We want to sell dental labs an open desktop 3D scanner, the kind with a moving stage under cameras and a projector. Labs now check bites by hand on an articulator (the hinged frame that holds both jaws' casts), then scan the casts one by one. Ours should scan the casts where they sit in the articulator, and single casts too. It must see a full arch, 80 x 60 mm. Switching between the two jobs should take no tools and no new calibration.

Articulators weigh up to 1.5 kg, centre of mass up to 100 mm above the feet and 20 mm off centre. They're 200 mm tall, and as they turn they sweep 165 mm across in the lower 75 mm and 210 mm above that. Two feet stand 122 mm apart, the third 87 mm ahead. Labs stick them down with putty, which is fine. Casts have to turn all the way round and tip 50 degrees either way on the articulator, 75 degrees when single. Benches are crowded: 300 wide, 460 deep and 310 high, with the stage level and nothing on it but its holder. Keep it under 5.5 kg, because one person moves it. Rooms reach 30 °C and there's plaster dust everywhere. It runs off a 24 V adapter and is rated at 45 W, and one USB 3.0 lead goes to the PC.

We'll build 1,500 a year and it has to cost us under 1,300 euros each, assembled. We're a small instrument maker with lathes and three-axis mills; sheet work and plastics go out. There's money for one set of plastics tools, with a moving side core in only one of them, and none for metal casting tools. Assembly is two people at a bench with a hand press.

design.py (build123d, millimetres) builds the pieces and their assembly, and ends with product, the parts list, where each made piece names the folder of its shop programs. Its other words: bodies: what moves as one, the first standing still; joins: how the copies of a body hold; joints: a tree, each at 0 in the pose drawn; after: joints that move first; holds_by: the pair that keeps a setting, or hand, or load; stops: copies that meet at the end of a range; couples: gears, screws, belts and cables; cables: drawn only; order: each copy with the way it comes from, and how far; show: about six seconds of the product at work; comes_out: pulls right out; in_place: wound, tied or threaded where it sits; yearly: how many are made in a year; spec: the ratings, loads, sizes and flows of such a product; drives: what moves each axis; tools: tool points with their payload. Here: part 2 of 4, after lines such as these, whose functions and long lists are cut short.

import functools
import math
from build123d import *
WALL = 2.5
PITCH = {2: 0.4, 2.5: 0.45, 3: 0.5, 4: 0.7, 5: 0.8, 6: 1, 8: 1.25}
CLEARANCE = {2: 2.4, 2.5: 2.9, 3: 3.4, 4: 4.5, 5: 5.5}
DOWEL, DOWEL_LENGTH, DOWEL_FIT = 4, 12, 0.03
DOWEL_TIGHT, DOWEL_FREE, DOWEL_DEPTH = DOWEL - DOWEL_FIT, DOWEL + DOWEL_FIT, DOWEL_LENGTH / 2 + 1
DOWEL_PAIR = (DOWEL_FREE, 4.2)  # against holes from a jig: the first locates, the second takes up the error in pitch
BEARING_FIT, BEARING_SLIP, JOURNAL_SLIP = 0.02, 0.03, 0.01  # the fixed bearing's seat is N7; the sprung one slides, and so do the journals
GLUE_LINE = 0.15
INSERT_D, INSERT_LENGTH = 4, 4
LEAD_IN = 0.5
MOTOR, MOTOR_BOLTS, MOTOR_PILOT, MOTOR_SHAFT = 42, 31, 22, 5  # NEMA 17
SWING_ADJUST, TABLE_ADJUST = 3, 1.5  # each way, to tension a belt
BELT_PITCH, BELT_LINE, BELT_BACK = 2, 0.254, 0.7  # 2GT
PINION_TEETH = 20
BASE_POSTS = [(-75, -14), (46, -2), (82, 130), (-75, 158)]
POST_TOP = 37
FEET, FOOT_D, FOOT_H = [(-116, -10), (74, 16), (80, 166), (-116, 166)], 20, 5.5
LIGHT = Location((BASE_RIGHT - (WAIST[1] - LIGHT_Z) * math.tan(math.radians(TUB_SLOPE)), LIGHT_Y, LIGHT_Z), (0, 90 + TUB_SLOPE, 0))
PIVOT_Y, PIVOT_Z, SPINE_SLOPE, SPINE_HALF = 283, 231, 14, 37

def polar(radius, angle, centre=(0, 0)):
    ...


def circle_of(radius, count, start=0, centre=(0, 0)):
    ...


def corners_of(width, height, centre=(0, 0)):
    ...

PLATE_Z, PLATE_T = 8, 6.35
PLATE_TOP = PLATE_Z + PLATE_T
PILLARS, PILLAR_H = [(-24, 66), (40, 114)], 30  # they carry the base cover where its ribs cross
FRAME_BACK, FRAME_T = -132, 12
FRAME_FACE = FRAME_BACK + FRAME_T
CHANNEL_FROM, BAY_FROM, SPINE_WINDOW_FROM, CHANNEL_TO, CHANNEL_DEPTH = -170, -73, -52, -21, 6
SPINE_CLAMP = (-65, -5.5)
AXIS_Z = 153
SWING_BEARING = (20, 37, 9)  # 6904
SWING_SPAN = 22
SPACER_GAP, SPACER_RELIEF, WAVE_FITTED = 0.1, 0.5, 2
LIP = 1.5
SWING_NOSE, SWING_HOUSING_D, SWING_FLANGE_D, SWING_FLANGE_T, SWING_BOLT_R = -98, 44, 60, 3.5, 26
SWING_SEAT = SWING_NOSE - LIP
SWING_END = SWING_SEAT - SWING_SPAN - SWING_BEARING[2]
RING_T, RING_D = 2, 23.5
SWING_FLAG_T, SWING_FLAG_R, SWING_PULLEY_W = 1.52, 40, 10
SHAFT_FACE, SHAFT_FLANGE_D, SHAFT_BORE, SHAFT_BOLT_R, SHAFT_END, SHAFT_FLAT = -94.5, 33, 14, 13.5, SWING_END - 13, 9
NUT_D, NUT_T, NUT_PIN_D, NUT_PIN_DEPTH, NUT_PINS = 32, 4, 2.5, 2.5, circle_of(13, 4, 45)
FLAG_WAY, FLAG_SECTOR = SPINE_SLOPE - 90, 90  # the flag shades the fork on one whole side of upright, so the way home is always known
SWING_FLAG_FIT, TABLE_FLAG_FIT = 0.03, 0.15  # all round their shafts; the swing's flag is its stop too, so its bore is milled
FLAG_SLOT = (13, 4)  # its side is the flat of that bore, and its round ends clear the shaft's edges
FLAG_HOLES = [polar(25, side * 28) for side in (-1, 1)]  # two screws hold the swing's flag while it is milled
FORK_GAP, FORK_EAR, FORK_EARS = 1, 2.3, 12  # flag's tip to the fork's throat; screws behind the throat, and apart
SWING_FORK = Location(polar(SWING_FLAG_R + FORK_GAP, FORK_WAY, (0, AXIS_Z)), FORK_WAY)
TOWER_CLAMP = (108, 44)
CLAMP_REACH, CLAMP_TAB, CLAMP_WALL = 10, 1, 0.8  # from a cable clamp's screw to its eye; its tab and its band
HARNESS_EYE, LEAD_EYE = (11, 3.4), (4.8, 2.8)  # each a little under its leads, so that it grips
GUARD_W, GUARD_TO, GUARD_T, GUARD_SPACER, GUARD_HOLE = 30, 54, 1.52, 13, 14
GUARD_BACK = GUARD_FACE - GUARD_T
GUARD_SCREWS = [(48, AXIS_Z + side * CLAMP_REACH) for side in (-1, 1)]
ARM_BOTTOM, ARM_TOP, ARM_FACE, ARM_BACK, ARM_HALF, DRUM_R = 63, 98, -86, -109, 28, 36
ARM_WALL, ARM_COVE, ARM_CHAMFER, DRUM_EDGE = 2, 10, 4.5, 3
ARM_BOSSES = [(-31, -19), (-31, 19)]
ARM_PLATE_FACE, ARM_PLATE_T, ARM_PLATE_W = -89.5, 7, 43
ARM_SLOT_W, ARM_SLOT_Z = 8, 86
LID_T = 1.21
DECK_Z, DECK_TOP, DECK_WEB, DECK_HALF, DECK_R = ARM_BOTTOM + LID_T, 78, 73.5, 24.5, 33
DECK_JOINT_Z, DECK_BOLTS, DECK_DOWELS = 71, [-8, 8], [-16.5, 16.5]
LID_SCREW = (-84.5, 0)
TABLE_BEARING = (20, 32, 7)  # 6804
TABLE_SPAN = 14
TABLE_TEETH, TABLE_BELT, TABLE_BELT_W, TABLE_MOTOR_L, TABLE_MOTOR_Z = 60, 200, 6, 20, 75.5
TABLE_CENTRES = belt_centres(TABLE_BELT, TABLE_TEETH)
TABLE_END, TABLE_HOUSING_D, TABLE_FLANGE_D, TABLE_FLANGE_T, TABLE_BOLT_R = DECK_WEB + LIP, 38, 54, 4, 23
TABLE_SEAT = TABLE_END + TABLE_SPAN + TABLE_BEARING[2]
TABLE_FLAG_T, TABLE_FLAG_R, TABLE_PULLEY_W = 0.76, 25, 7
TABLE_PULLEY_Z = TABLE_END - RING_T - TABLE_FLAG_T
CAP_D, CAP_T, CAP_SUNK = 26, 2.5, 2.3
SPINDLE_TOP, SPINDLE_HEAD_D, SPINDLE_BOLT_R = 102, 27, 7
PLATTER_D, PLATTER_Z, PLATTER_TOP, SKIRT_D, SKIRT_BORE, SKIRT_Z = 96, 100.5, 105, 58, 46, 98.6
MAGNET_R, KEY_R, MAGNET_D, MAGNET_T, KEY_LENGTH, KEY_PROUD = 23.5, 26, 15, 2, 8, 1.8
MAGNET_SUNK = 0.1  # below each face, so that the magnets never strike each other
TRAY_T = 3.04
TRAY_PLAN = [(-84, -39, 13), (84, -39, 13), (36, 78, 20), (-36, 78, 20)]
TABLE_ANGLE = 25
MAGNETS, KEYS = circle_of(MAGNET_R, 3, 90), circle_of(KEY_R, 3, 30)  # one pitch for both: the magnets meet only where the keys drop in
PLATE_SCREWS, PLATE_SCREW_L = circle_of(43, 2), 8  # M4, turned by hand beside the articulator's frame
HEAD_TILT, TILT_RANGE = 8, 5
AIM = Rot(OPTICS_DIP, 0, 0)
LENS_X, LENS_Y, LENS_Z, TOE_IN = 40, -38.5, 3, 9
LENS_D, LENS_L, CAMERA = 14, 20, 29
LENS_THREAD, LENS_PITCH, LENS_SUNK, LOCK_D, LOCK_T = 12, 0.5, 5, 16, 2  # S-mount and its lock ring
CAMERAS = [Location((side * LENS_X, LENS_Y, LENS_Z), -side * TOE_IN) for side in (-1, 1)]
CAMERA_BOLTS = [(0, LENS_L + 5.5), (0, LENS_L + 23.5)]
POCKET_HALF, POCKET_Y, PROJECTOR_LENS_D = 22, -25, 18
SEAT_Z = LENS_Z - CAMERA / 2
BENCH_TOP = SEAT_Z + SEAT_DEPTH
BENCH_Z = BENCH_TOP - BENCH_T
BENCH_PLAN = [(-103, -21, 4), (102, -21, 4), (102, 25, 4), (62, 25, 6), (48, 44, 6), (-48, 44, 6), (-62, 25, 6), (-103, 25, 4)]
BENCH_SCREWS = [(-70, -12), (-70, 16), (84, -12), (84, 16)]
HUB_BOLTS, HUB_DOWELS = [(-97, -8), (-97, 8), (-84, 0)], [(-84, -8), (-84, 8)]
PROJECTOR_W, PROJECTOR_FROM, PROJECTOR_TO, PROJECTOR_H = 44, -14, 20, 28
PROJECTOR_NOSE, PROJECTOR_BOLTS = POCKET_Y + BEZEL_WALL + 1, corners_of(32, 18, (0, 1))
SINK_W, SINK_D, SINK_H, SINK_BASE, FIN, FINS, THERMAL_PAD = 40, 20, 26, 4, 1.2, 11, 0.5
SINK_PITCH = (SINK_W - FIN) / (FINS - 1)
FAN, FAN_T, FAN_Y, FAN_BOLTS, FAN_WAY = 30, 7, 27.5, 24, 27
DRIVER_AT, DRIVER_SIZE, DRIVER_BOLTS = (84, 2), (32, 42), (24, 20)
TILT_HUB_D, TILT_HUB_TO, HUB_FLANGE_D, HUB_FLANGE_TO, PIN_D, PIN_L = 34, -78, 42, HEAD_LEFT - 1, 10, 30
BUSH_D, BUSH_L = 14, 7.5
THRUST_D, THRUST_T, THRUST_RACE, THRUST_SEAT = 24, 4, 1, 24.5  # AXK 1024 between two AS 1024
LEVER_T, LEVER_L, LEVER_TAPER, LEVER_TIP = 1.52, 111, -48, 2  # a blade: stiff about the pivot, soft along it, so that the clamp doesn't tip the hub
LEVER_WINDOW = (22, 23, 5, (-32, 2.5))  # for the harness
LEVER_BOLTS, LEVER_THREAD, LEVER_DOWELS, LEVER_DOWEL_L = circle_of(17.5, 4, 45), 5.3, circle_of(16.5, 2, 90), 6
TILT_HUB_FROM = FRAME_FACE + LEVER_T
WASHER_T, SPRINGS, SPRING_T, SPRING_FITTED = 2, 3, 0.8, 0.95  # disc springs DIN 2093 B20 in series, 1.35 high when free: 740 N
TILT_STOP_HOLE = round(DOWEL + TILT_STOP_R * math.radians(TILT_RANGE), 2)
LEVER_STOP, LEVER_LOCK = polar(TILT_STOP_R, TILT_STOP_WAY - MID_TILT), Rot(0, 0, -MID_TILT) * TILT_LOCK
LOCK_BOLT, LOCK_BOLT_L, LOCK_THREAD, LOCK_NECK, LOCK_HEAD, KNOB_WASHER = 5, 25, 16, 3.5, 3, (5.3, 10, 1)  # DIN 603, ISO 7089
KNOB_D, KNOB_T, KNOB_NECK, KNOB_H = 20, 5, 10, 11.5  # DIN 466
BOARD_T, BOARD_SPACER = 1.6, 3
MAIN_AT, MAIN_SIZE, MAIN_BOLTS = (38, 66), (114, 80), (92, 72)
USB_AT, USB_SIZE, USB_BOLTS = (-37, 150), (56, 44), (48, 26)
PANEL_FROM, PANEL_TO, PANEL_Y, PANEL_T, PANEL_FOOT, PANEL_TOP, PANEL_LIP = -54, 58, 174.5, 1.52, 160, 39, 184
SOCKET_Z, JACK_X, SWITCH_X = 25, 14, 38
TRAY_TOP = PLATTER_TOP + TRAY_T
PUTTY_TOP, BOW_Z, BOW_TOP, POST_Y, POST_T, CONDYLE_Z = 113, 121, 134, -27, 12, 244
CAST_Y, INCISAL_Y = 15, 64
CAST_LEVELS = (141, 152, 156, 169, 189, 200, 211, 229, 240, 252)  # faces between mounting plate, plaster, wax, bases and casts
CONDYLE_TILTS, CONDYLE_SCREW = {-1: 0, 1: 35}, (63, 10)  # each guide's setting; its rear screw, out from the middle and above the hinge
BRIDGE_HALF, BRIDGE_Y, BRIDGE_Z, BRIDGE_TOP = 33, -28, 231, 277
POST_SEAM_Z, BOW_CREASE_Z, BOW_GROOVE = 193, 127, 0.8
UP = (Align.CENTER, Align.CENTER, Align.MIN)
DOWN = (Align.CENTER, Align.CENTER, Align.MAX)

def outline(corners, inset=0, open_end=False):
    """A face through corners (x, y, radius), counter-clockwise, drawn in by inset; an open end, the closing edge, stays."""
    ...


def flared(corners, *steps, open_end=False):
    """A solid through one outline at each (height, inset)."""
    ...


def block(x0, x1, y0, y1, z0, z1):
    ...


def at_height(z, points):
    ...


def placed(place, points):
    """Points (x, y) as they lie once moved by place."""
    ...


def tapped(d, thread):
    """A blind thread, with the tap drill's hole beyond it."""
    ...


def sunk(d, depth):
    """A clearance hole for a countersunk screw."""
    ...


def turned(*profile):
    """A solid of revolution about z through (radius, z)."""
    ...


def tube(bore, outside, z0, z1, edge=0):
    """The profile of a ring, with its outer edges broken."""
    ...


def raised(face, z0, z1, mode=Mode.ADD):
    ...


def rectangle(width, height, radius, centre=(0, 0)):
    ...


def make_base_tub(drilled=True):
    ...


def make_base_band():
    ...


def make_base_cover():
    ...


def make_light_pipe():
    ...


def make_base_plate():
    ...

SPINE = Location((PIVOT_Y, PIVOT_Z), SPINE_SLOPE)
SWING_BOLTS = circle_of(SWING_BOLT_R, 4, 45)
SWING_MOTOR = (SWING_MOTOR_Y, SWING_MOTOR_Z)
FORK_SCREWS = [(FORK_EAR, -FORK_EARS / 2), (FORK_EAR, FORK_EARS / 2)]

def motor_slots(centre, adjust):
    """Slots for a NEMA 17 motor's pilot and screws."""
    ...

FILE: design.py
PANEL_CUTS = [(13.4, 13.2, 0, (USB_AT[0], PLATE_TOP + BOARD_SPACER + BOARD_T + 6)), (19.2, 12.9, 0, (SWITCH_X, SOCKET_Z))]  # USB 3.0 type B socket, rocker switch


def bent(line, thickness):
    """Corners of a sheet's section, on the left of a line with square bends; each bend's inner radius is the thickness."""
    points = [Vector(*p) for p in line]
    ways = [(b - a).normalized() for a, b in zip(points, points[1:])]
    near, far = [], []
    for k, p in enumerate(points):
        before, after = ways[max(k - 1, 0)], ways[min(k, len(ways) - 1)]
        turn = before.cross(after).Z * thickness
        shift = Vector(0, 0, thickness).cross(before + after if turn else before)
        radii = (0, 0) if not turn else (2 * abs(thickness), abs(thickness))[:: 1 if turn > 0 else -1]
        near.append((p.X, p.Y, radii[0]))
        far.append(((p + shift).X, (p + shift).Y, radii[1]))
    return near + far[::-1]


# ================================================================ swing axis: round pieces lie along z, which is the product's x
def housing_profile(bearing, outside, flange, nose, end, flange_from, flange_to):
    """A bearing housing: a tight seat against the lip at its nose, and a sliding bore from its open end."""
    bore, slip, r, seat = (bearing[1] - BEARING_FIT) / 2, (bearing[1] + BEARING_SLIP) / 2, outside / 2, nose - LIP - bearing[2]
    return [
        (slip + LEAD_IN, end), (r - LEAD_IN, end), (r, end + LEAD_IN), (r, flange_from), (flange / 2 - 0.3, flange_from), (flange / 2, flange_from + 0.3),
        (flange / 2, flange_to), (r, flange_to), (r, nose - LEAD_IN), (r - LEAD_IN, nose), (bore - LIP, nose), (bore - LIP, nose - LIP), (bore, nose - LIP),
        (bore, seat), (slip, seat - LEAD_IN), (slip, end + LEAD_IN),
    ]


# Upright and deck are bored through: the sprung bearing goes in from behind, over its shaft, and ends flush with its housing.
SWING_HOUSING = housing_profile(SWING_BEARING, SWING_HOUSING_D - 0.02, SWING_FLANGE_D, SWING_NOSE, SWING_END, FRAME_FACE, FRAME_FACE + SWING_FLANGE_T)
TABLE_HOUSING = housing_profile(TABLE_BEARING, TABLE_HOUSING_D - 0.02, TABLE_FLANGE_D, TABLE_SEAT + LIP, TABLE_END, DECK_TOP, DECK_TOP + TABLE_FLANGE_T)


def make_swing_housing():
    with BuildPart() as housing:
        turned(*SWING_HOUSING)
        with Locations(*at_height(FRAME_FACE + SWING_FLANGE_T, SWING_BOLTS)):
            Hole(CLEARANCE[4] / 2, SWING_FLANGE_T)
    return housing.part


# A wave spring behind each outer spacer parts the outer rings and so preloads the pair.
SPACERS = {  # bore, outside, length, and the relief that clears the bearing's shield and inner ring
    "swing outer": (RING_D + 0.5, SWING_BEARING[1] - SPACER_GAP, SWING_SPAN - SWING_BEARING[2] - WAVE_FITTED, 33),
    "swing inner": (20 + SPACER_GAP, RING_D, SWING_SPAN - SWING_BEARING[2], None),
    "table outer": (RING_D + 0.5, TABLE_BEARING[1] - SPACER_GAP, TABLE_SPAN - TABLE_BEARING[2] - WAVE_FITTED, 28),
    "table inner": (20 + SPACER_GAP, RING_D, TABLE_SPAN - TABLE_BEARING[2], None),
    "flag": (20 + SPACER_GAP, RING_D, RING_T, None),
}
SPACER_LEAD_IN = 0.4


def spacer_profile(kind):
    bore, outside, length, relief = SPACERS[kind]
    r, lead = bore / 2, SPACER_LEAD_IN
    mouth = [(r, SPACER_RELIEF), (relief / 2, SPACER_RELIEF), (relief / 2, 0)] if relief else [(r, lead), (r + lead, 0)]
    return [mouth[-1], *tube(bore, outside, 0, length, 0.3)[1:-1], (r + lead, length), (r, length - lead), *mouth[:-1]]


def spacer(kind):
    with BuildPart() as ring:
        turned(*spacer_profile(kind))
    return ring.part


def make_swing_outer_spacer():
    return spacer("swing outer")


def make_swing_inner_spacer():
    return spacer("swing inner")


def make_table_outer_spacer():
    return spacer("table outer")


def make_table_inner_spacer():
    return spacer("table inner")


def make_flag_ring():
    return spacer("flag")


SHAFT_BOLTS = circle_of(SHAFT_BOLT_R, 4, 45)
JOURNAL = SWING_BEARING[0] / 2
JOURNAL_R = JOURNAL - JOURNAL_SLIP / 2
SHAFT_THREAD, SHAFT_PITCH = 6.5, 1  # M20 x 1
SHAFT_FLANGE_Z, SHAFT_FLAT_TO = SWING_SEAT + 0.5, SWING_END - 1
SHAFT_HOLES = placed(Rot(0, 0, -FLAG_WAY), SHAFT_BOLTS)


def swing_shaft_profile():
    r, bore = SHAFT_FLANGE_D / 2 - 0.01, SHAFT_BORE / 2
    return [
        (bore + 1, SHAFT_END), (JOURNAL_R - 0.7, SHAFT_END), (JOURNAL_R, SHAFT_END + 0.7), (JOURNAL_R, SWING_SEAT), (RING_D / 2 - 0.25, SWING_SEAT), (RING_D / 2 - 0.25, SHAFT_FLANGE_Z),
        (r, SHAFT_FLANGE_Z), (r, SHAFT_FACE - LEAD_IN), (r - LEAD_IN, SHAFT_FACE), (bore + 1, SHAFT_FACE), (bore, SHAFT_FACE - 1), (bore, SHAFT_END + 1),
    ]


def make_swing_shaft():
    with BuildPart() as shaft:
        turned(*swing_shaft_profile())
        add(block(SHAFT_FLAT, 20, -10, 10, SHAFT_END, SHAFT_FLAT_TO), mode=Mode.SUBTRACT)
        with Locations(*at_height(SHAFT_FACE, SHAFT_HOLES)):
            Hole(1.5, SHAFT_FACE - SHAFT_FLANGE_Z)
    return shaft.part


RING_NUT = tube(2 * JOURNAL, NUT_D, 0, NUT_T, 0.3)


def make_ring_nut():
    """M20 x 1, turned by a pin spanner."""
    with BuildPart() as nut:
        turned(*RING_NUT)
        with Locations(*at_height(NUT_T, NUT_PINS)):
            Hole(NUT_PIN_D / 2, NUT_PIN_DEPTH)
    return nut.part


def flag_bore(gap):
    """A round bore with a flat, that far from its shaft."""
    with BuildSketch() as bore:
        Circle(JOURNAL + gap)
        with Locations((SHAFT_FLAT + gap, 0)):
            Rectangle(5, 20, align=(Align.MIN, Align.CENTER), mode=Mode.SUBTRACT)
    return bore.face()


def flag_face(blade, bore):
    """A ring round a bore, and a blade along x that breaks the fork's beam."""
    with BuildSketch() as flag:
        Circle(15)
        add(blade)
        add(bore, mode=Mode.SUBTRACT)
    return flag.face()


def swing_flag_bore():
    with BuildSketch() as bore:
        add(flag_bore(SWING_FLAG_FIT))
        with Locations((SHAFT_FLAT + SWING_FLAG_FIT - FLAG_SLOT[1] / 2, 0)):
            SlotOverall(*FLAG_SLOT, rotation=90)
    return bore.face()


def swing_blade():
    """A sector: one edge marks upright in the fork, and each edge meets a stop."""
    rim = [polar(SWING_FLAG_R - 0.3, side * FLAG_SECTOR / 2) for side in (-1, 0, 1)]
    with BuildSketch() as sector:
        with BuildLine():
            Polyline(rim[2], (0, 0), rim[0])
            ThreePointArc(*rim)
        make_face()
        with Locations(*FLAG_HOLES):
            Circle(CLEARANCE[4] / 2, mode=Mode.SUBTRACT)
    return sector.face()


def make_swing_flag():
    with BuildPart() as flag:
        raised(flag_face(swing_blade(), swing_flag_bore()), 0, SWING_FLAG_T)
    return flag.part


def make_table_flag():
    reach = TABLE_FLAG_R - 0.3
    side = [(0, -10, 0), (reach - 8, -3, 8), (reach, -3, 1.5)]
    with BuildPart() as flag:
        raised(flag_face(outline(side + [(x, -y, r) for x, y, r in side[::-1]]), flag_bore(TABLE_FLAG_FIT)), 0, TABLE_FLAG_T)
    return flag.part


# ================================================================ arm and turntable
ARM_PLATE_BACK = ARM_PLATE_FACE - ARM_PLATE_T
ARM_CLAMP, ARM_BOLTS = (-CLAMP_REACH, 114), placed(Pos(0, AXIS_Z), SHAFT_BOLTS)


def arm_plate_face():
    with BuildSketch() as side:
        with Locations((0, AXIS_Z)):
            Circle(ARM_PLATE_W / 2)
            Rectangle(ARM_PLATE_W, AXIS_Z - DECK_Z, align=(Align.CENTER, Align.MAX))
    return side.face()


def arm_cable_way():
    with BuildSketch() as way:
        with Locations((0, AXIS_Z)):
            Circle(SHAFT_BORE / 2 + 1)
            Rectangle(ARM_SLOT_W, AXIS_Z - ARM_SLOT_Z - 4, align=(Align.CENTER, Align.MAX))
        add(rectangle(20, 18, 4, (0, ARM_SLOT_Z + 6)))
    return way.face()


def make_arm_plate():
    """Drawn lying, like the upright."""
    with BuildPart() as plate:
        raised(arm_plate_face(), ARM_PLATE_BACK, ARM_PLATE_FACE)
        raised(arm_cable_way(), ARM_PLATE_BACK, ARM_PLATE_FACE, Mode.SUBTRACT)
        with Locations((0, AXIS_Z, SHAFT_FACE)):
            Cylinder(SHAFT_FLANGE_D / 2, ARM_PLATE_T, align=DOWN, mode=Mode.SUBTRACT)
        with Locations(*at_height(ARM_PLATE_FACE, ARM_BOLTS)):
            sunk(3, ARM_PLATE_T)
        for ys, d in ((DECK_BOLTS, CLEARANCE[4]), *(([y], d) for y, d in zip(DECK_DOWELS, DOWEL_PAIR))):
            with Locations(*[(y, DECK_JOINT_Z, ARM_PLATE_FACE) for y in ys]):
                Hole(d / 2)
        with Locations((*ARM_CLAMP, ARM_PLATE_FACE)):
            Hole(1.5)
    return plate.part


TABLE_MOTOR = (-TABLE_CENTRES, 0)
TABLE_BOLTS = circle_of(TABLE_BOLT_R, 4, 45)
TABLE_FORK = Pos(TABLE_FLAG_R + FORK_GAP, 0)
BELT_ROOM = [(-79, -20, 3.5), (-37, -20, 3.5), (-36.5, -14, 1.5), (-26, -15.5, 6), (-17, -21.5, 12), (-4, -27, 12), (40, -27, 0)]
MOTOR_SEAT = (MOTOR + 2 * TABLE_ADJUST + 1, 60, 0, TABLE_MOTOR)


def deck_face():
    with BuildSketch() as plan:
        Circle(DECK_R)
        Rectangle(-ARM_PLATE_FACE, 2 * DECK_HALF, align=(Align.MAX, Align.CENTER))
        fillet(plan.vertices().filter_by(lambda v: -DECK_R < v.X < 0), 8)
    return plan.face()


def belt_room():
    """The pocket under the deck for the belt, both pulleys, the flag and the fork."""
    return outline(BELT_ROOM + [(x, -y, r) for x, y, r in BELT_ROOM[::-1]])


def fork_notch():
    return TABLE_FORK * rectangle(20, 7.4, 2.5, (4.5, 0))


def make_arm_deck():
    with BuildPart() as deck:
        with BuildSketch(Plane.XY.offset(DECK_Z)):
            add(deck_face())
            add([*motor_slots(TABLE_MOTOR, TABLE_ADJUST), fork_notch()], mode=Mode.SUBTRACT)
        extrude(amount=DECK_TOP - DECK_Z)
        raised(belt_room(), DECK_Z, DECK_WEB, Mode.SUBTRACT)
        raised(rectangle(*MOTOR_SEAT), TABLE_MOTOR_Z, DECK_TOP, Mode.SUBTRACT)
        with Locations((0, 0, DECK_TOP)):
            Hole(TABLE_HOUSING_D / 2)
        for points, d in ((TABLE_BOLTS, 3), (placed(TABLE_FORK, FORK_SCREWS), 2), (ARM_BOSSES, CLEARANCE[3]), ([LID_SCREW], 3)):
            with Locations(*at_height(DECK_TOP, points)):
                Hole(d / 2)
        with Locations(*[Location((ARM_PLATE_FACE, y, DECK_JOINT_Z), (0, -90, 0)) for y in DECK_BOLTS]):
            Hole(2, BELT_ROOM[0][0] - ARM_PLATE_FACE)
        with Locations(*[Location((ARM_PLATE_FACE, y, DECK_JOINT_Z), (0, -90, 0)) for y in DECK_DOWELS]):
            Cylinder(DOWEL_TIGHT / 2, DOWEL_DEPTH, align=DOWN, mode=Mode.SUBTRACT)
    return deck.part


LID_GAP, LID_BACK, LID_TOP = 0.4, ARM_BACK + 0.5, AXIS_Z - 8
LID_HALF, LID_NECK = ARM_HALF - ARM_WALL - LID_GAP, ARM_HALF - ARM_WALL - LID_GAP - 1
LID_HOLE = SWING_HOUSING_D + 2


def lid_floor():
    with BuildSketch() as plan:
        Circle(DRUM_R - ARM_WALL - LID_GAP)
        Rectangle(-ARM_PLATE_BACK, 2 * LID_HALF, align=(Align.MAX, Align.CENTER))
        with Locations(*ARM_BOSSES, LID_SCREW):
            Circle(CLEARANCE[3] / 2, mode=Mode.SUBTRACT)
    return plan.face()


def make_arm_lid():
    """Drawn in place: it closes the arm below and behind."""
    with BuildPart() as lid:
        with BuildSketch(Plane.XZ):
            add(outline(bent([(LID_BACK, LID_TOP), (LID_BACK, ARM_BOTTOM), (ARM_PLATE_BACK, ARM_BOTTOM)], LID_T)))
        extrude(amount=LID_NECK, both=True)
        raised(lid_floor(), ARM_BOTTOM, DECK_Z)
        with Locations(Location((LID_BACK, 0, AXIS_Z), (0, 90, 0))):
            Hole(LID_HOLE / 2, 2 * LID_T)
    return lid.part


def make_table_housing():
    with BuildPart() as housing:
        turned(*TABLE_HOUSING)
        with Locations(*at_height(DECK_TOP + TABLE_FLANGE_T, TABLE_BOLTS)):
            Hole(CLEARANCE[3] / 2, TABLE_FLANGE_T)
    return housing.part


CAP_TOP = TABLE_PULLEY_Z - TABLE_PULLEY_W + CAP_SUNK
SPINDLE_END, SPINDLE_THREAD, PLATTER_THREAD, SPINDLE_FLAT_TO = CAP_TOP + 0.3, 7, 6, TABLE_END - 1
SPINDLE_BOLTS = circle_of(SPINDLE_BOLT_R, 3, 30)
MAGNET_SEAT, KEY_SEAT = MAGNET_D + 0.2, DOWEL + 0.1
MAGNET_POCKET = MAGNET_SUNK + MAGNET_T + GLUE_LINE


def spindle_profile():
    r = SPINDLE_HEAD_D / 2 - 0.01
    return [
        (0, SPINDLE_END), (JOURNAL_R - LEAD_IN, SPINDLE_END), (JOURNAL_R, SPINDLE_END + LEAD_IN), (JOURNAL_R, TABLE_SEAT), (RING_D / 2, TABLE_SEAT), (RING_D / 2, TABLE_SEAT + 1),
        (r, TABLE_SEAT + 1), (r, SPINDLE_TOP - LEAD_IN), (r - LEAD_IN, SPINDLE_TOP), (0, SPINDLE_TOP),
    ]


def make_spindle():
    with BuildPart() as spindle:
        turned(*spindle_profile())
        add(block(SHAFT_FLAT, 20, -10, 10, SPINDLE_END, SPINDLE_FLAT_TO), mode=Mode.SUBTRACT)
        with Locations(*at_height(SPINDLE_TOP, SPINDLE_BOLTS)):
            tapped(3, PLATTER_THREAD)
        with Locations(Location((0, 0, SPINDLE_END), (180, 0, 0))):
            tapped(3, SPINDLE_THREAD)
    return spindle.part


END_CAP = tube(0, CAP_D, -CAP_T, 0, 0.3)


def make_end_cap():
    with BuildPart() as cap:
        turned(*END_CAP)
        sunk(3, CAP_T)
    return cap.part


def platter_profile():
    r = PLATTER_D / 2
    return [
        (0, SPINDLE_TOP), (SPINDLE_HEAD_D / 2, SPINDLE_TOP), (SPINDLE_HEAD_D / 2, PLATTER_Z), (SKIRT_BORE / 2, PLATTER_Z), (SKIRT_BORE / 2, SKIRT_Z), (SKIRT_D / 2, SKIRT_Z),
        (SKIRT_D / 2, PLATTER_Z), (r - LEAD_IN, PLATTER_Z), (r, PLATTER_Z + LEAD_IN), (r, PLATTER_TOP - LEAD_IN), (r - LEAD_IN, PLATTER_TOP), (0, PLATTER_TOP),
    ]


def make_platter():
    with BuildPart() as platter:
        turned(*platter_profile())
        with Locations(*at_height(PLATTER_TOP, SPINDLE_BOLTS)):
            sunk(3, PLATTER_TOP - SPINDLE_TOP)
        with Locations(*at_height(PLATTER_TOP, MAGNETS)):
            Hole(MAGNET_SEAT / 2, MAGNET_POCKET)
        with Locations(*at_height(PLATTER_TOP, KEYS)):
            Hole(DOWEL_TIGHT / 2)
        with Locations(*at_height(PLATTER_TOP, PLATE_SCREWS)):
            Hole(2)
    return platter.part


def make_articulator_plate():
    with BuildPart() as plate:
        raised(outline(TRAY_PLAN), 0, TRAY_T)
        with Locations(*MAGNETS):
            Cylinder(MAGNET_SEAT / 2, MAGNET_POCKET, align=UP, mode=Mode.SUBTRACT)
        with Locations(*KEYS):
            Cylinder(KEY_SEAT / 2, MAGNET_POCKET, align=UP, mode=Mode.SUBTRACT)
        with Locations(*at_height(TRAY_T, PLATE_SCREWS)):
            Hole(CLEARANCE[4] / 2)
    return plate.part


# ================================================================ inside the head
HUB_THREAD, PIN_THREAD = 7.5, 13
WASHER_X = FRAME_BACK - THRUST_T
PIN_SUNK = WASHER_X - WASHER_T - SPRINGS * SPRING_FITTED + PIN_L - TILT_HUB_FROM
PIN_TAPPED = PIN_SUNK + PIN_THREAD + 2 * PITCH[8]
HUB_FLAT_FROM = BENCH_PLAN[0][0] - 1


def tilt_hub_profile():
    r, neck = HUB_FLANGE_D / 2, TILT_HUB_D / 2
    return [
        (0, TILT_HUB_FROM), (r - LEAD_IN, TILT_HUB_FROM), (r, TILT_HUB_FROM + LEAD_IN), (r, HUB_FLANGE_TO - LEAD_IN), (r - LEAD_IN, HUB_FLANGE_TO),
        (neck, HUB_FLANGE_TO), (neck, TILT_HUB_TO - LEAD_IN), (neck - LEAD_IN, TILT_HUB_TO), (0, TILT_HUB_TO),
    ]


def make_tilt_hub():
    """Along z, which is the product's x; its flat looks toward -y."""
    with BuildPart() as hub:
        turned(*tilt_hub_profile())
        add(block(-20, 20, -20, BENCH_TOP, HUB_FLAT_FROM, TILT_HUB_TO), mode=Mode.SUBTRACT)
        with Locations(Location((0, 0, TILT_HUB_FROM), (180, 0, 0))):
            Cylinder(PIN_D / 2, PIN_SUNK, align=DOWN, mode=Mode.SUBTRACT)
            tapped(8, PIN_TAPPED)
            with Locations(*LEVER_BOLTS):
                tapped(3, LEVER_THREAD)
            with Locations(*LEVER_DOWELS):
                Cylinder(DOWEL_TIGHT / 2, LEVER_DOWEL_L, align=DOWN, mode=Mode.SUBTRACT)
        with Locations(*[Location((y, BENCH_TOP, x), (90, 0, 0)) for x, y in HUB_BOLTS]):
            tapped(4, HUB_THREAD)
        with Locations(*[Location((y, BENCH_TOP, x), (90, 0, 0)) for x, y in HUB_DOWELS]):
            Cylinder(DOWEL_TIGHT / 2, DOWEL_DEPTH, align=DOWN, mode=Mode.SUBTRACT)
    return hub.part


def lever_face(stop_hole=TILT_STOP_HOLE):
    """The spine's stop pin works in the large hole at its tip; the square one keeps the lock bolt from turning."""
    half = HUB_FLANGE_D / 2
    with BuildSketch() as blade:
        Circle(half)
        add(outline([(0, half, 0), (LEVER_TAPER, half, 20), (-LEVER_L, LEVER_TIP, 8), (-LEVER_L, -half, 8), (0, -half, 0)]))
        add([rectangle(*LEVER_WINDOW), LEVER_LOCK * rectangle(LOCK_BOLT + 0.6, LOCK_BOLT + 0.6, 0)], mode=Mode.SUBTRACT)
        for points, d in (([(0, 0)], PIN_D + 0.2), (LEVER_BOLTS, CLEARANCE[3]), (LEVER_DOWELS, DOWEL_PAIR[1]), ([LEVER_STOP], stop_hole)):
            with Locations(*points):
                Circle(d / 2, mode=Mode.SUBTRACT)
    return blade.face()


def make_tilt_lever():
    with BuildPart() as lever:
        raised(lever_face(), 0, LEVER_T)
    return lever.part


TILT_BUSH = tube(PIN_D + 0.06, BUSH_D + 0.06, 0, BUSH_L, LEAD_IN)


def make_tilt_bush():
    with BuildPart() as bush:
        turned(*TILT_BUSH)
    return bush.part


FAN_HOLES, DRIVER_HOLES = corners_of(FAN_BOLTS, FAN_BOLTS, (0, FAN_Y)), corners_of(*DRIVER_BOLTS, DRIVER_AT)
CAMERA_HOLES = [p for place in CAMERAS for p in placed(place, CAMERA_BOLTS)]


def optics_seats():
    """The sides of these shallow seats aim the cameras and the projector."""
    cameras = [Pos(0, 0, -LENS_Z) * place * rectangle(CAMERA + 0.1, CAMERA + 20, 4, (0, LENS_L + CAMERA / 2 - 5)) for place in CAMERAS]
    return [*cameras, rectangle(PROJECTOR_W + 0.1, 52, 4, (0, PROJECTOR_TO - 23))]


def make_optical_bench():
    with BuildPart() as bench:
        raised(outline(BENCH_PLAN), BENCH_Z, BENCH_TOP)
        for seat in optics_seats():
            raised(seat, SEAT_Z, BENCH_TOP, Mode.SUBTRACT)
        for points, d in ((HUB_BOLTS, CLEARANCE[4]), (HUB_DOWELS, DOWEL_FREE), (CAMERA_HOLES + PROJECTOR_BOLTS, CLEARANCE[3]), (BENCH_SCREWS + DRIVER_HOLES, 3), (FAN_HOLES, 2.5), ([(0, FAN_Y)], FAN_WAY)):
            with Locations(*points):
                Hole(d / 2)
    return bench.part


def sink_section():
    """The extruded comb, with its base on y = 0; the second fin from each side gives way to a screw."""
    points = [(SINK_W / 2, 0), (-SINK_W / 2, 0)]
    for k in (0, *range(2, FINS - 2), FINS - 1):
        x = k * SINK_PITCH - SINK_W / 2
        points += [(x, SINK_BASE), (x, SINK_D), (x + FIN, SINK_D), (x + FIN, SINK_BASE)][k == 0 : 3 if k == FINS - 1 else 4]
    return points[::-1]


SINK_BOLTS = [(side * ((SINK_W - FIN) / 2 - SINK_PITCH), SINK_H / 2) for side in (-1, 1)]


def make_heat_sink():
    with BuildPart() as sink:
        with BuildSketch():
            Polygon(*sink_section(), align=None)
        extrude(amount=SINK_H)
        with Locations(*[Location((x, SINK_BASE, z), (-90, 0, 0)) for x, z in SINK_BOLTS]):
            Hole(CLEARANCE[3] / 2, SINK_BASE)
    return sink.part


def circuit_board(size, bolts):
    raised(rectangle(*size, 3), 0, BOARD_T)
    with Locations(*corners_of(*bolts)):
        Hole(1.6)


def make_main_board():
    with BuildPart() as board:
        circuit_board(MAIN_SIZE, MAIN_BOLTS)
    return board.part


# ================================================================ bought parts
HEADS = {  # head's diameter, height, and key
    "ISO4762": {2: (3.8, 2, 1.5), 3: (5.5, 3, 2.5), 4: (7, 4, 3)},
    "ISO7380": {2.5: (4.7, 1.4, 1.5), 3: (5.7, 1.65, 2), 4: (7.6, 2.2, 2.5)},
    "ISO10642": {3: (6.72, 1.86, 2), 5: (11.2, 3.1, 3)},
}


def hex_socket(key, top, depth):
    with BuildSketch(Plane.XY.offset(top)) as socket:
        RegularPolygon(key / 2, 6, major_radius=False)
    extrude(socket.sketch, -depth, mode=Mode.SUBTRACT)


@functools.cache
def screw(name):
    standard, size = name.split()
    d, length = map(float, size[1:].split("x"))
    shank = [(0, -length), (0.38 * d, -length), (d / 2, 0.12 * d - length)]
    with BuildPart() as part:
        if standard == "ISO4026":
            turned(*shank, (d / 2, 0), (0, 0))
            hex_socket(d / 2, 0, 2)
        else:
            across, high, key = HEADS[standard][d]
            r = across / 2
            head = {
                "ISO4762": [(d / 2, 0), (r, 0), (r, 0.9 * high), (r - 0.1 * high, high), (0, high)],
                "ISO7380": [(d / 2, 0), (r, 0), (r, 0.15 * high), (0.8 * r, 0.6 * high), (0.45 * r, high), (0, high)],
                "ISO10642": [(d / 2, -high), (r, 0), (0, 0)],
            }[standard]
            turned(*shank, *head)
            hex_socket(key, head[-1][1], 0.55 * high)
    return part.part


@functools.cache
def ring(bore, outside, length, edge=0):
    """Washers, bearing rings, spacers, pins and magnets, standing on z = 0."""
    with BuildPart() as part:
        turned(*tube(bore, outside, 0, length, edge))
    return part.part


def make_insert():
    with BuildPart() as insert:
        turned(*tube(3, INSERT_D, -INSERT_LENGTH, 0))
    return insert.part


def make_foot(height=FOOT_H):
    with BuildPart() as foot:
        turned((2.2, 0), (2.2, -2.5), (4.3, -2.5), (4.3, -height), (FOOT_D / 2 - 1.2, -height), (FOOT_D / 2, 0))
    return foot.part


def make_plate_screw():
    with BuildPart() as part:  # a flat knurled thumb screw
        turned((0, -PLATE_SCREW_L), (1.5, -PLATE_SCREW_L), (2, 0.5 - PLATE_SCREW_L), (2, 0), (7.6, 0), (8, 0.4), (8, 3.1), (7.6, 3.5), (0, 3.5))
    return part.part


def stepper(length):
    """A NEMA 17 case: face on z = 0, shaft toward +z, keyed socket toward +x."""
    with BuildPart() as motor:
        with BuildSketch():
            Rectangle(MOTOR, MOTOR)
            Rectangle(54, 54, rotation=45, mode=Mode.INTERSECT)
        extrude(amount=-length)
        Cylinder(MOTOR_PILOT / 2, 2, align=UP)
        add(block(MOTOR / 2, MOTOR / 2 + 5, -8, 8, 2 - length, 8.5 - length))
        add(block(MOTOR / 2 + 1, MOTOR / 2 + 5, -7, 7, 3 - length, 7.5 - length), mode=Mode.SUBTRACT)
        Hole(MOTOR_SHAFT / 2 + 0.03)  # open at the back, where an anvil reaches the shaft's end
        with Locations(*corners_of(MOTOR_BOLTS, MOTOR_BOLTS)):
            Cylinder(1.5, 5, align=DOWN, mode=Mode.SUBTRACT)
    return motor.part


def make_motor_plug():
    with BuildPart() as plug:
        add(block(0, 6, -7, 7, -2.26, 2.26))
    return plug.part


MOTOR_FLAT_FROM, SWING_MOTOR_REACH, TABLE_MOTOR_REACH = 3, 24, 10


def stepper_shaft(length, reach):
    with BuildPart() as shaft:
        turned(*tube(0, MOTOR_SHAFT, 2.2 - length, reach, 0.3))
        add(block(2, 3, -3, 3, MOTOR_FLAT_FROM, reach), mode=Mode.SUBTRACT)
    return shaft.part


def pulley_radius(teeth):
    return teeth * BELT_PITCH / (2 * math.pi) - BELT_LINE


def pulley_teeth(teeth, width):
    with BuildSketch() as rim:
        Circle(pulley_radius(teeth))
        with PolarLocations(pulley_radius(teeth) - 0.2, teeth):
            Circle(0.555, mode=Mode.SUBTRACT)
    extrude(rim.sketch, width)


def wheel_pulley(teeth, width, recess_d, recess):
    """A 2GT wheel with a stepped bore, and a set screw along x."""
    with BuildPart() as pulley:
        pulley_teeth(teeth, width)
        with Locations((0, 0, width)):
            CounterBoreHole(JOURNAL + 0.01, recess_d / 2, recess)
        with Locations(Location((0, 0, (width - recess) / 2), (0, 90, 0))):
            Cylinder(1.5, 40, align=UP, mode=Mode.SUBTRACT)
    return pulley.part


PINION_D, PINION_HUB, PINION_FLANGE = 16, 7, 0.5


def pinion(width, hub):
    """A flanged 2GT pinion: with a hub and a set screw, or pressed on a flat as far as its end."""
    with BuildPart() as pulley:
        pulley_teeth(PINION_TEETH, width)
        Cylinder(PINION_D / 2, hub or PINION_FLANGE, align=DOWN)
        with Locations((0, 0, width)):
            Cylinder(PINION_D / 2, PINION_FLANGE, align=UP)
        Hole(MOTOR_SHAFT / 2 + (0.01 if hub else -0.02))
        if hub:
            with Locations(Location((0, 0, -hub / 2), (0, 90, 0))):
                Cylinder(1.5, PINION_D, align=UP, mode=Mode.SUBTRACT)
        else:
            add(block(2, 3, -2, 2, -PINION_FLANGE, width + PINION_FLANGE))
    return pulley.part

def belt(teeth, centres, width):
    """A belt round a wheel at the origin and a pinion along x."""
    large, small = pulley_radius(teeth), pulley_radius(PINION_TEETH)
    angle = math.degrees(math.acos((large - small) / centres))
    with BuildPart() as band:
        with BuildSketch():
            for grow, mode in ((BELT_BACK, Mode.ADD), (0, Mode.SUBTRACT)):
                a, b = [polar(large + grow, side * angle) for side in (1, -1)], [polar(small + grow, side * angle, (centres, 0)) for side in (1, -1)]
                loop = Wire([Edge.make_three_point_arc(a[0], (-large - grow, 0), a[1]), Edge.make_line(a[1], b[1]), Edge.make_three_point_arc(b[1], (centres + small + grow, 0), b[0]), Edge.make_line(b[0], a[0])])
                add(Face(loop), mode=mode)
        extrude(amount=width)
    return band.part


def make_cable_bush():
    """Its flange lies on z = 0, and its barb catches behind the guard."""
    with BuildPart() as bush:
        r, bore = GUARD_HOLE / 2 - 0.05, GUARD_HOLE / 2 - 1
        turned((bore, -GUARD_T - 0.7), (r - 0.2, -GUARD_T - 0.7), (r + 0.4, -GUARD_T), (r, -GUARD_T), (r, 0), (r + 1.5, 0), (r + 1.5, 0.4), (r + 0.5, 0.8), (bore + 0.8, 0.8), (bore, 0))
    return bush.part


def make_lock_bolt():
    with BuildPart() as bolt:  # DIN 603
        r = LOCK_BOLT / 2
        turned((0, -LOCK_BOLT_L), (r - 0.6, -LOCK_BOLT_L), (r, 0.6 - LOCK_BOLT_L), (r, 0), (6.5, 0), (6.5, 0.4), (4.8, 1.8), (2.4, LOCK_HEAD - 0.2), (0, LOCK_HEAD))
        Box(LOCK_BOLT, LOCK_BOLT, LOCK_NECK, align=DOWN)
    return bolt.part


def make_tilt_knob():
    with BuildPart() as knob:  # a knurled nut
        turned(*tube(LOCK_BOLT, KNOB_NECK, 0, KNOB_H))
        turned(*tube(LOCK_BOLT, KNOB_D, KNOB_H - KNOB_T, KNOB_H, 0.4))
    return knob.part


def make_disc_spring():
    """As fitted, with its outer rim on z = 0."""
    with BuildPart() as spring:
        turned((5.1, SPRING_FITTED - SPRING_T), (10, 0), (10, SPRING_T), (5.1, SPRING_FITTED))
    return spring.part


PILLAR_STUD = 6


def make_pillar():
    with BuildPart() as pillar:
        with BuildSketch():
            RegularPolygon(2.75, 6, major_radius=False)
        extrude(amount=PILLAR_H)
        Cylinder(1.5, PILLAR_STUD, align=DOWN)
        with Locations((0, 0, PILLAR_H)):
            Hole(1.25, 8)
    return pillar.part


def make_home_fork():
    """Its ears lie on z = 0, and its prongs point toward -x."""
    with BuildPart() as fork:
        add([block(-4.5, 4.6, -3, 3, -3.5, 5.7), block(0, 4.6, -8.5, 8.5, 0, 2)])
        add(block(-5, 0, -3, 3, -0.5, 2.7), mode=Mode.SUBTRACT)
        with Locations(*FORK_SCREWS):
            Hole(1.1)
    return fork.part


def make_shoulder_screw():
    with BuildPart() as part:  # ISO 7379
        turned((0, -PIN_L - PIN_THREAD), (3.3, -PIN_L - PIN_THREAD), (4, 0.7 - PIN_L - PIN_THREAD), (4, -PIN_L), (PIN_D / 2 - 0.01, -PIN_L), (PIN_D / 2 - 0.01, 0), (8, 0), (8, 6.4), (7.4, 7), (0, 7))
        hex_socket(5, 7, 4)
    return part.part


def make_camera():
    """It looks toward -y, with its lens's front at the origin."""
    back = LENS_L + CAMERA
    with BuildPart() as camera:
        with BuildSketch(Plane.XZ.offset(-LENS_L)):
            RectangleRounded(CAMERA, CAMERA, 1.5)
        extrude(amount=-CAMERA)
        with Locations(Location((0, LENS_L, 0), (90, 0, 0))):
            Hole(LENS_THREAD / 2, 8)
        with Locations(*at_height(-CAMERA / 2, CAMERA_BOLTS)):
            Cylinder(1.5, 5.5, align=UP, mode=Mode.SUBTRACT)
        add([block(-6, 6, back - 4, back, -7, -5), block(-4, 4, back - 3, back, 5, 9)], mode=Mode.SUBTRACT)  # USB 3.0 micro-B, trigger
    return camera.part


def make_camera_plug():
    with BuildPart() as plug:
        add([block(-6, 6, -4, 0, -1.01, 1.01), block(-8, 8, 0, 13, -3.5, 3.5)])
    return plug.part


def make_lens():
    with BuildPart() as lens:  # M12 x 0.5
        turned((0, -0.6), (3, -0.9), (5, -1.5), (5.6, 0), (LENS_D / 2, 0), (LENS_D / 2, -7), (LENS_THREAD / 2, -7), (LENS_THREAD / 2, -LENS_L - LENS_SUNK), (0, -LENS_L - LENS_SUNK))
    return lens.part


SINK_Y, SINK_Z = PROJECTOR_TO + THERMAL_PAD, BENCH_TOP + 1


def make_projector():
    with BuildPart() as projector:
        raised(rectangle(PROJECTOR_W, PROJECTOR_TO - PROJECTOR_FROM, 2, (0, (PROJECTOR_FROM + PROJECTOR_TO) / 2)), SEAT_Z, SEAT_Z + PROJECTOR_H)
        with Locations(Location((0, PROJECTOR_FROM, LENS_Z), (90, 0, 0))):
            Cylinder(PROJECTOR_LENS_D / 2, PROJECTOR_FROM - PROJECTOR_NOSE, align=UP)
        with Locations(Location((0, PROJECTOR_NOSE, LENS_Z), (90, 0, 0))):
            Hole(PROJECTOR_LENS_D / 2 - 2, 1.5)
        with Locations(*at_height(SEAT_Z, PROJECTOR_BOLTS), *[Location((x, PROJECTOR_TO, SINK_Z + z), (90, 0, 0)) for x, z in SINK_BOLTS]):
            Cylinder(1.5, 5.5, align=UP, mode=Mode.SUBTRACT)
    return projector.part


def make_thermal_pad():
    with BuildPart() as pad:
        add(block(-SINK_W / 2, SINK_W / 2, 0, THERMAL_PAD, 0, SINK_H))
        with Locations(*[Location((x, THERMAL_PAD, z), (-90, 0, 0)) for x, z in SINK_BOLTS]):
            Hole(2)
    return pad.part


def make_projector_controller():
    with BuildPart() as board:
        circuit_board(DRIVER_SIZE, DRIVER_BOLTS)
        add([block(-6, 6, -6, 6, BOARD_T, 3), block(-15, -11, -6, 6, BOARD_T, 4), block(-7, 7, 15, 20, BOARD_T, 7.5), block(-8, 8, -20, -15, BOARD_T, 7.5)])
    return board.part


def make_fan():
    with BuildPart() as fan:
        raised(rectangle(FAN, FAN, 2), -FAN_T, 0)
        with BuildSketch():
            Circle(FAN / 2 - 1)
            Circle(FAN / 4, mode=Mode.SUBTRACT)
            with PolarLocations(FAN / 3, 7):
                Rectangle(FAN / 3, 1.2, rotation=25, mode=Mode.SUBTRACT)
        extrude(amount=-FAN_T, mode=Mode.SUBTRACT)
        with Locations(*[Location((*p, -FAN_T), (180, 0, 0)) for p in corners_of(FAN_BOLTS, FAN_BOLTS)]):
            CounterBoreHole(CLEARANCE[2.5] / 2, 2.6, 2)
    return fan.part


USB_PORTS, USB_POWER, USB_PLUG_L, USB_SLEEVE = [-13, 0, 13], (14, 2.5), 28, 7


def make_usb_hub():
    rear, front = PANEL_Y + PANEL_T - USB_AT[1], -USB_SIZE[1] / 2
    with BuildPart() as hub:
        circuit_board(USB_SIZE, USB_BOLTS)
        add([block(-6, 6, rear - 18, rear, BOARD_T, BOARD_T + 12), block(-4, 4, -4, 4, BOARD_T, 2.6), Pos(*USB_POWER) * block(-4, 4, -2.5, 2.5, BOARD_T, 7.5)])
        add(block(-4.3, 4.3, rear - 9, rear, BOARD_T + 1.5, BOARD_T + 10.5), mode=Mode.SUBTRACT)  # USB 3.0 type B
        for x in USB_PORTS:  # USB 3.0 type A, standing on edge
            add(block(x - 3, x + 3, front, front + 14, BOARD_T, BOARD_T + 14))
            add(block(x - 2.25, x + 2.25, front, front + 9, BOARD_T + 1, BOARD_T + 13), mode=Mode.SUBTRACT)
    return hub.part


def make_usb_plug():
    with BuildPart() as plug:
        add([block(-2.26, 2.26, -1, 9, -6, 6), block(-4, 4, -1 - USB_PLUG_L, -1, -8, 8)])
        with Locations(Location((0, -1 - USB_PLUG_L, 0), (90, 0, 0))):
            Cone(3.5, 2.5, USB_SLEEVE, align=UP)
    return plug.part


def make_power_jack():
    with BuildPart() as jack:
        turned((0, -13), (3.25, -13), (3.25, -8), (4, -8), (4, 0), (5, 0), (5, 2), (2.8, 2), (2.8, -7), (1, -7), (1, 1), (0, 1))
    return jack.part


def make_jack_nut():
    with BuildPart() as nut:
        with BuildSketch():
            RegularPolygon(6.5, 6, major_radius=False)
            Circle(4, mode=Mode.SUBTRACT)
        extrude(amount=4)
    return nut.part


def make_power_switch():
    with BuildPart() as switch:
        add([block(-9.5, 9.5, -6.35, 6.35, -11, 0), block(-10.5, 10.5, -7.5, 7.5, 0, 2), block(-3.9, -3.1, -2.4, 2.4, -17, -11), block(3.1, 3.9, -2.4, 2.4, -17, -11)])
        with BuildSketch(Plane.XZ):
            Polygon((-8.3, 2), (8.3, 2), (8.3, 5), (0, 3), (-8.3, 3), align=None)
        extrude(amount=5, both=True)
    return switch.part


def eye_height(eye):
    return CLAMP_WALL + eye[1] / 2


def p_clamp(eye):
    """A nylon P-clamp: its screw at the origin, its eye along y."""
    with BuildPart() as clamp:
        with BuildSketch(Plane.XZ):
            with Locations((-4, 0)):
                Rectangle(CLAMP_REACH + 4, CLAMP_TAB, align=(Align.MIN, Align.MIN))
            with Locations((CLAMP_REACH, eye_height(eye))):
                SlotOverall(eye[0] + 2 * CLAMP_WALL, eye[1] + 2 * CLAMP_WALL)
                SlotOverall(*eye, mode=Mode.SUBTRACT)
        extrude(amount=4, both=True)
        Hole(CLEARANCE[3] / 2)
    return clamp.part


# ================================================================ the workpiece: an articulator with its casts
def make_articulator_bow():
    half = [(72, BOW_Z, 2), (73, 156, 60), (78, 182, 60), (96, 220, 14), (96, CONDYLE_Z - 4, 0), (84, CONDYLE_Z - 4, 0), (83, 220, 10), (67, 188, 50), (58, 152, 30), (54, 143, 4), (34, 143, 3), (30, BOW_TOP, 0)]
    with BuildPart() as bow:
        with BuildSketch(Plane.XZ.offset(-POST_Y)):
            add(outline(half + [(-x, z, r) for x, z, r in half[::-1]]))
        extrude(amount=POST_T / 2, both=True)
        chamfer(bow.faces().filter_by(Plane.XZ).edges(), 1)
        raised(outline([(-42, POST_Y, 0), (42, POST_Y, 0), (14, INCISAL_Y + 12, 12), (-14, INCISAL_Y + 12, 12)]), BOW_Z, BOW_TOP)
        with Locations(*[Location((side * 90.5, POST_Y, CONDYLE_Z - 2), (0, 90, 0)) for side in (-1, 1)]):
            Cylinder(5.5, 15)
        rear = POST_Y - POST_T / 2
        for y, z in ((rear, POST_SEAM_Z), (rear + POST_T, POST_SEAM_Z), (rear, BOW_CREASE_Z)):
            with Locations((0, y, z)):
                Box(200, 2 * BOW_GROOVE, BOW_GROOVE, mode=Mode.SUBTRACT)
        with BuildSketch(Plane.XZ.offset(-rear)):  # the oval pad at the foot of the left post
            with Locations((-46, 136)):
                SlotOverall(24, 9)
        extrude(amount=0.8)
    return bow.part


def make_articulator_foot():
    with BuildPart() as foot:
        turned((0, PUTTY_TOP), (10.5, PUTTY_TOP), (10.5, BOW_Z - 1), (9.5, BOW_Z), (0, BOW_Z))
    return foot.part


def make_putty():
    with BuildPart() as putty:
        turned((0, TRAY_TOP), (12, TRAY_TOP), (13, TRAY_TOP + 1.5), (12.5, PUTTY_TOP - 1), (10.5, PUTTY_TOP), (0, PUTTY_TOP))
    return putty.part


def arch_layer(level, width, below=0, above=0):
    """One layer of the mounted casts, of the outline of a dental arch."""
    plan = [(-width, CAST_Y - 27, 14), (width, CAST_Y - 27, 14), (0.8 * width, CAST_Y + 36, 0.8 * width - 1), (-0.8 * width, CAST_Y + 36, 0.8 * width - 1)]
    z0, z1 = ((BOW_TOP,) + CAST_LEVELS)[level : level + 2]
    with BuildPart() as layer:
        add(flared(plan, (z0, below), ((z0 + z1) / 2, 0), (z1, above)))
    return layer.part


def dental_cast(upper):
    """A solid arch-shaped base with its row of teeth; they meet at the plane of the bite."""
    bite, way = CAST_LEVELS[5], 1 if upper else -1
    with BuildPart() as cast:
        add(arch_layer(6 if upper else 5, 35, 0.3, 0.3))
        with BuildSketch(Plane.XY.offset(bite)):
            with Locations((0, CAST_Y + 28)):
                Rectangle(90, 70)
        extrude(amount=way * 5, mode=Mode.SUBTRACT)
        with Locations(*[(26 * math.cos(a), CAST_Y + 30 * math.sin(a), bite + way * 5) for a in (math.pi * k / 11 for k in range(12))]):
            Cone(*(3.7, 2.6)[::-way], 5, align=DOWN if upper else UP)
    return cast.part


def make_upper_member():
    with BuildPart() as member:
        raised(outline([(-BRIDGE_HALF, BRIDGE_Y, 3), (BRIDGE_HALF, BRIDGE_Y, 3), (BRIDGE_HALF, 24, 20), (11, INCISAL_Y + 12, 9), (-11, INCISAL_Y + 12, 9), (-BRIDGE_HALF, 24, 20)]), BRIDGE_Z, BRIDGE_TOP)
        fillet(member.edges().group_by(Axis.Z)[-1], 2)
        under = BRIDGE_TOP - 8
        add([block(-29, 29, BRIDGE_Y + 10, 99, BRIDGE_Z, under), block(-40, 40, 18, 99, BRIDGE_Z, under), block(-40, 40, BRIDGE_Y + 10, 99, BRIDGE_Z, BRIDGE_Z + 12)], mode=Mode.SUBTRACT)
        add([block(-18, 18, BRIDGE_Y, BRIDGE_Y + 10, BRIDGE_Z, under), block(-40, 40, -12, 10, BRIDGE_Z + 19, under - 1)], mode=Mode.SUBTRACT)
        with Locations((0, CAST_Y + 5, BRIDGE_TOP)):  # the head of the upper mount's screw
            Cone(5.5, 3, 2.5, align=UP)
    return member.part


def make_upper_mount():
    with BuildPart() as mount:
        raised(rectangle(54, 50, 12, (0, CAST_Y)), CAST_LEVELS[-1], BRIDGE_TOP - 8)
    return mount.part


def condyle(side):
    """A condylar guide with its thumb screws, about the hinge between the upper member and a post."""
    with BuildPart() as guide:
        with BuildSketch(Plane.XZ):
            add(outline([(side * x, z, r) for x, z, r in ((BRIDGE_HALF, -13, 0), (66, -13, 2), (68, -8, 0), (83, -8, 0), (83, 14, 4), (48, 16, 16), (BRIDGE_HALF, 2, 0))]))
        extrude(amount=9, both=True)
        chamfer(guide.faces().filter_by(Plane.XZ).edges(), 1.5)
        for x, d, z0, z1 in ((55, 16, 19, 27), (55, 6, 10, 19), (76, 8, 10, 28)):
            with Locations((side * x, 0, z0)):
                Cylinder(d / 2, z1 - z0, align=UP)
        with Locations(Location((side * CONDYLE_SCREW[0], -9, CONDYLE_SCREW[1]), (90, 0, 0))):
            Cylinder(4.5, 12, align=UP)
        with Locations(*[Location((side * x, -9, z), (90, 0, 0)) for x, z in ((54, 8), (46, 6))]):  # screw heads
            Cylinder(2, 1.2, align=UP)
        if side > 0:
            with BuildSketch(Plane.XZ):  # the latch's lever
                with Locations((74, -14)):
                    SlotOverall(20, 6, rotation=45)
            extrude(amount=3, both=True)
    return guide.part


def make_condyle_screw():
    with BuildPart() as knob:
        turned((0, 21), (2.5, 21), (2.5, 24), (5.5, 24), (5.5, 29), (4.5, 30), (0, 30))
    return knob.part


def make_clamp_lever():
    with BuildPart() as lever:
        turned((0, 0), (5.5, 0), (5.5, 5), (7, 6), (7, 23), (4, 24), (4, 27), (0, 27))
        with BuildSketch(Plane.XZ):
            add(outline([(4, 12, 0), (17, 23, 14), (35, 26, 1.5), (35, 32, 1.5), (16, 29, 20), (4, 23, 0)]))
        extrude(amount=3.5, both=True)
    return lever.part


def make_incisal_pin():
    with BuildPart() as pin:
        turned((0, BOW_TOP), (13, BOW_TOP), (13, 146), (11, 148), (1, 148), (3, 160), (3, 236), (6, 238), (6, BRIDGE_TOP - 8), (0, BRIDGE_TOP - 8))
        with Locations(Location((0, 0, 160), (0, 90, 0))):
            Cylinder(1.5, 44, align=UP)
        with Locations(Location((14, 0, 160), (0, 90, 0)), Location((38, 0, 160), (0, 90, 0))):
            Cylinder(4.5, 8, align=UP)
        with Locations(Location((30, 0, 160), (0, -20, 0))):  # the thin pointer that leans up from the cross bar
            Cylinder(1, 42, align=UP)
    return pin.part


def make_pin_knob():
    with BuildPart() as knob:
        turned((0, 0), (9, 0), (10, 2), (10, 14), (7, 16), (7, 22), (0, 22))
    return knob.part


# ================================================================ where the pieces stand
WORLD, FLIP = Location(), Rot(180, 0, 0)
TOWER = Plane.YZ.location
SWING_AXIS = TOWER * Pos(0, AXIS_Z)
SWING = SWING_AXIS * Rot(0, 0, FLAG_WAY)
SWING_DRIVE = TOWER * Pos(*SWING_MOTOR, FRAME_FACE) * FLIP
TABLE = Rot(0, 0, TABLE_ANGLE)
TABLE_DRIVE = Pos(*TABLE_MOTOR, TABLE_MOTOR_Z) * Rot(0, 180, 0)
HEAD = Location((0, PIVOT_Y, PIVOT_Z), (HEAD_TILT, 0, 0))
OPTICS = HEAD * AIM
PIVOT = OPTICS * TOWER
ON_SPINE = TOWER * SPINE
PANEL = Pos(0, PANEL_Y + PANEL_T, SOCKET_Z) * Rot(-90, 0, 0)
BOARD_Z = PLATE_TOP + BOARD_SPACER
USB_PLUG_Z, DRIVER_PLUG_Z = BOARD_Z + BOARD_T + 7, BENCH_TOP + BOARD_SPACER + 7.5
SWING_PULLEY_X = SWING_END - RING_T - SWING_FLAG_T
SWING_PINION = SWING_DRIVE * Pos(0, 0, FRAME_FACE - SWING_PULLEY_X)
SWING_PULLEY, TABLE_PULLEY = SWING * Pos(0, 0, SWING_PULLEY_X) * FLIP, TABLE * Pos(0, 0, TABLE_PULLEY_Z) * FLIP
NUT_SUNK = NUT_T + 0.5
SWING_GRUB_Z, TABLE_GRUB_Z = (SWING_PULLEY_W - NUT_SUNK) / 2, (TABLE_PULLEY_W - CAP_SUNK) / 2
SPRING_STACK = PIVOT * Pos(0, 0, WASHER_X - WASHER_T) * FLIP
THRUSTS = [PIVOT * Pos(0, 0, FRAME_FACE - THRUST_T), PIVOT * Pos(0, 0, FRAME_BACK) * FLIP]
LOCK = PIVOT * LEVER_LOCK
KNOB = LOCK * Pos(0, 0, FRAME_BACK - KNOB_WASHER[2]) * FLIP
CLAMPS = [TOWER * Pos(*TOWER_CLAMP, FRAME_FACE), ON_SPINE * Pos(*SPINE_CLAMP, FRAME_BACK + CHANNEL_DEPTH) * Rot(0, 0, 90) * FLIP]
LEAD_CLAMPS = [TOWER * Pos(*ARM_CLAMP, ARM_PLATE_BACK) * FLIP, TOWER * Pos(*GUARD_SCREWS[0], GUARD_BACK) * Rot(0, 0, 90) * FLIP]
FORKS = [TOWER * SWING_FORK * Pos(0, 0, FRAME_BACK) * FLIP, TABLE_FORK * Pos(0, 0, DECK_WEB) * FLIP]
CONDYLES = {side: TABLE * Location((0, POST_Y, CONDYLE_Z), (tilt, 0, 0)) for side, tilt in CONDYLE_TILTS.items()}
MOTOR_SQUARE = corners_of(MOTOR_BOLTS, MOTOR_BOLTS)


def each(frame, points, z, part, turn=WORLD):
    """Copies of a part at these points of a frame."""
    return [frame * Pos(*p, z) * turn * part for p in points]


def grub(place, z, tip, length):
    """A set screw along x, with its tip on a flat."""
    return place * Pos(tip + length, 0, z) * Rot(0, 90, 0) * screw(f"ISO4026 M3x{length}")


if __name__ == "__main__":
    dowel, insert, spring = ring(0, DOWEL, DOWEL_LENGTH, 0.4), make_insert(), make_disc_spring()
    board_spacer, clamp, lead_clamp, fork, motor_plug = ring(3.2, 6, BOARD_SPACER), p_clamp(HARNESS_EYE), p_clamp(LEAD_EYE), make_home_fork(), make_motor_plug()
    magnet = ring(0, MAGNET_D, MAGNET_T, 0.2)
    flag_ring, camera, lens, camera_plug, lever = make_flag_ring(), make_camera(), make_lens(), make_camera_plug(), make_clamp_lever()
    swing_seats, table_seats = (SWING_SEAT - SWING_BEARING[2], SWING_END), (TABLE_SEAT - TABLE_BEARING[2], TABLE_END)
    assembly = Compound(children=[
        # base
        Pos(0, 0, PLATE_Z) * make_base_plate(),  # Base plate-1
        make_base_tub(),  # Base tub-1
        make_base_band(),  # Base band-1
        make_base_cover(),  # Base cover-1
        LIGHT * make_light_pipe(),  # Light pipe-1
        *each(WORLD, FEET, PLATE_Z - WALL, make_foot()),  # Foot
        *each(WORLD, FEET, PLATE_Z - WALL - 2.5, screw("ISO7380 M4x10"), FLIP),  # Foot screw
        *each(WORLD, BASE_POSTS, POST_TOP, insert, FLIP),  # Base insert
        *each(WORLD, BASE_POSTS, POST_TOP - WALL, screw("ISO7380 M3x8"), FLIP),  # Base screw
        *each(WORLD, PILLARS, PLATE_TOP, make_pillar()),  # Pillar
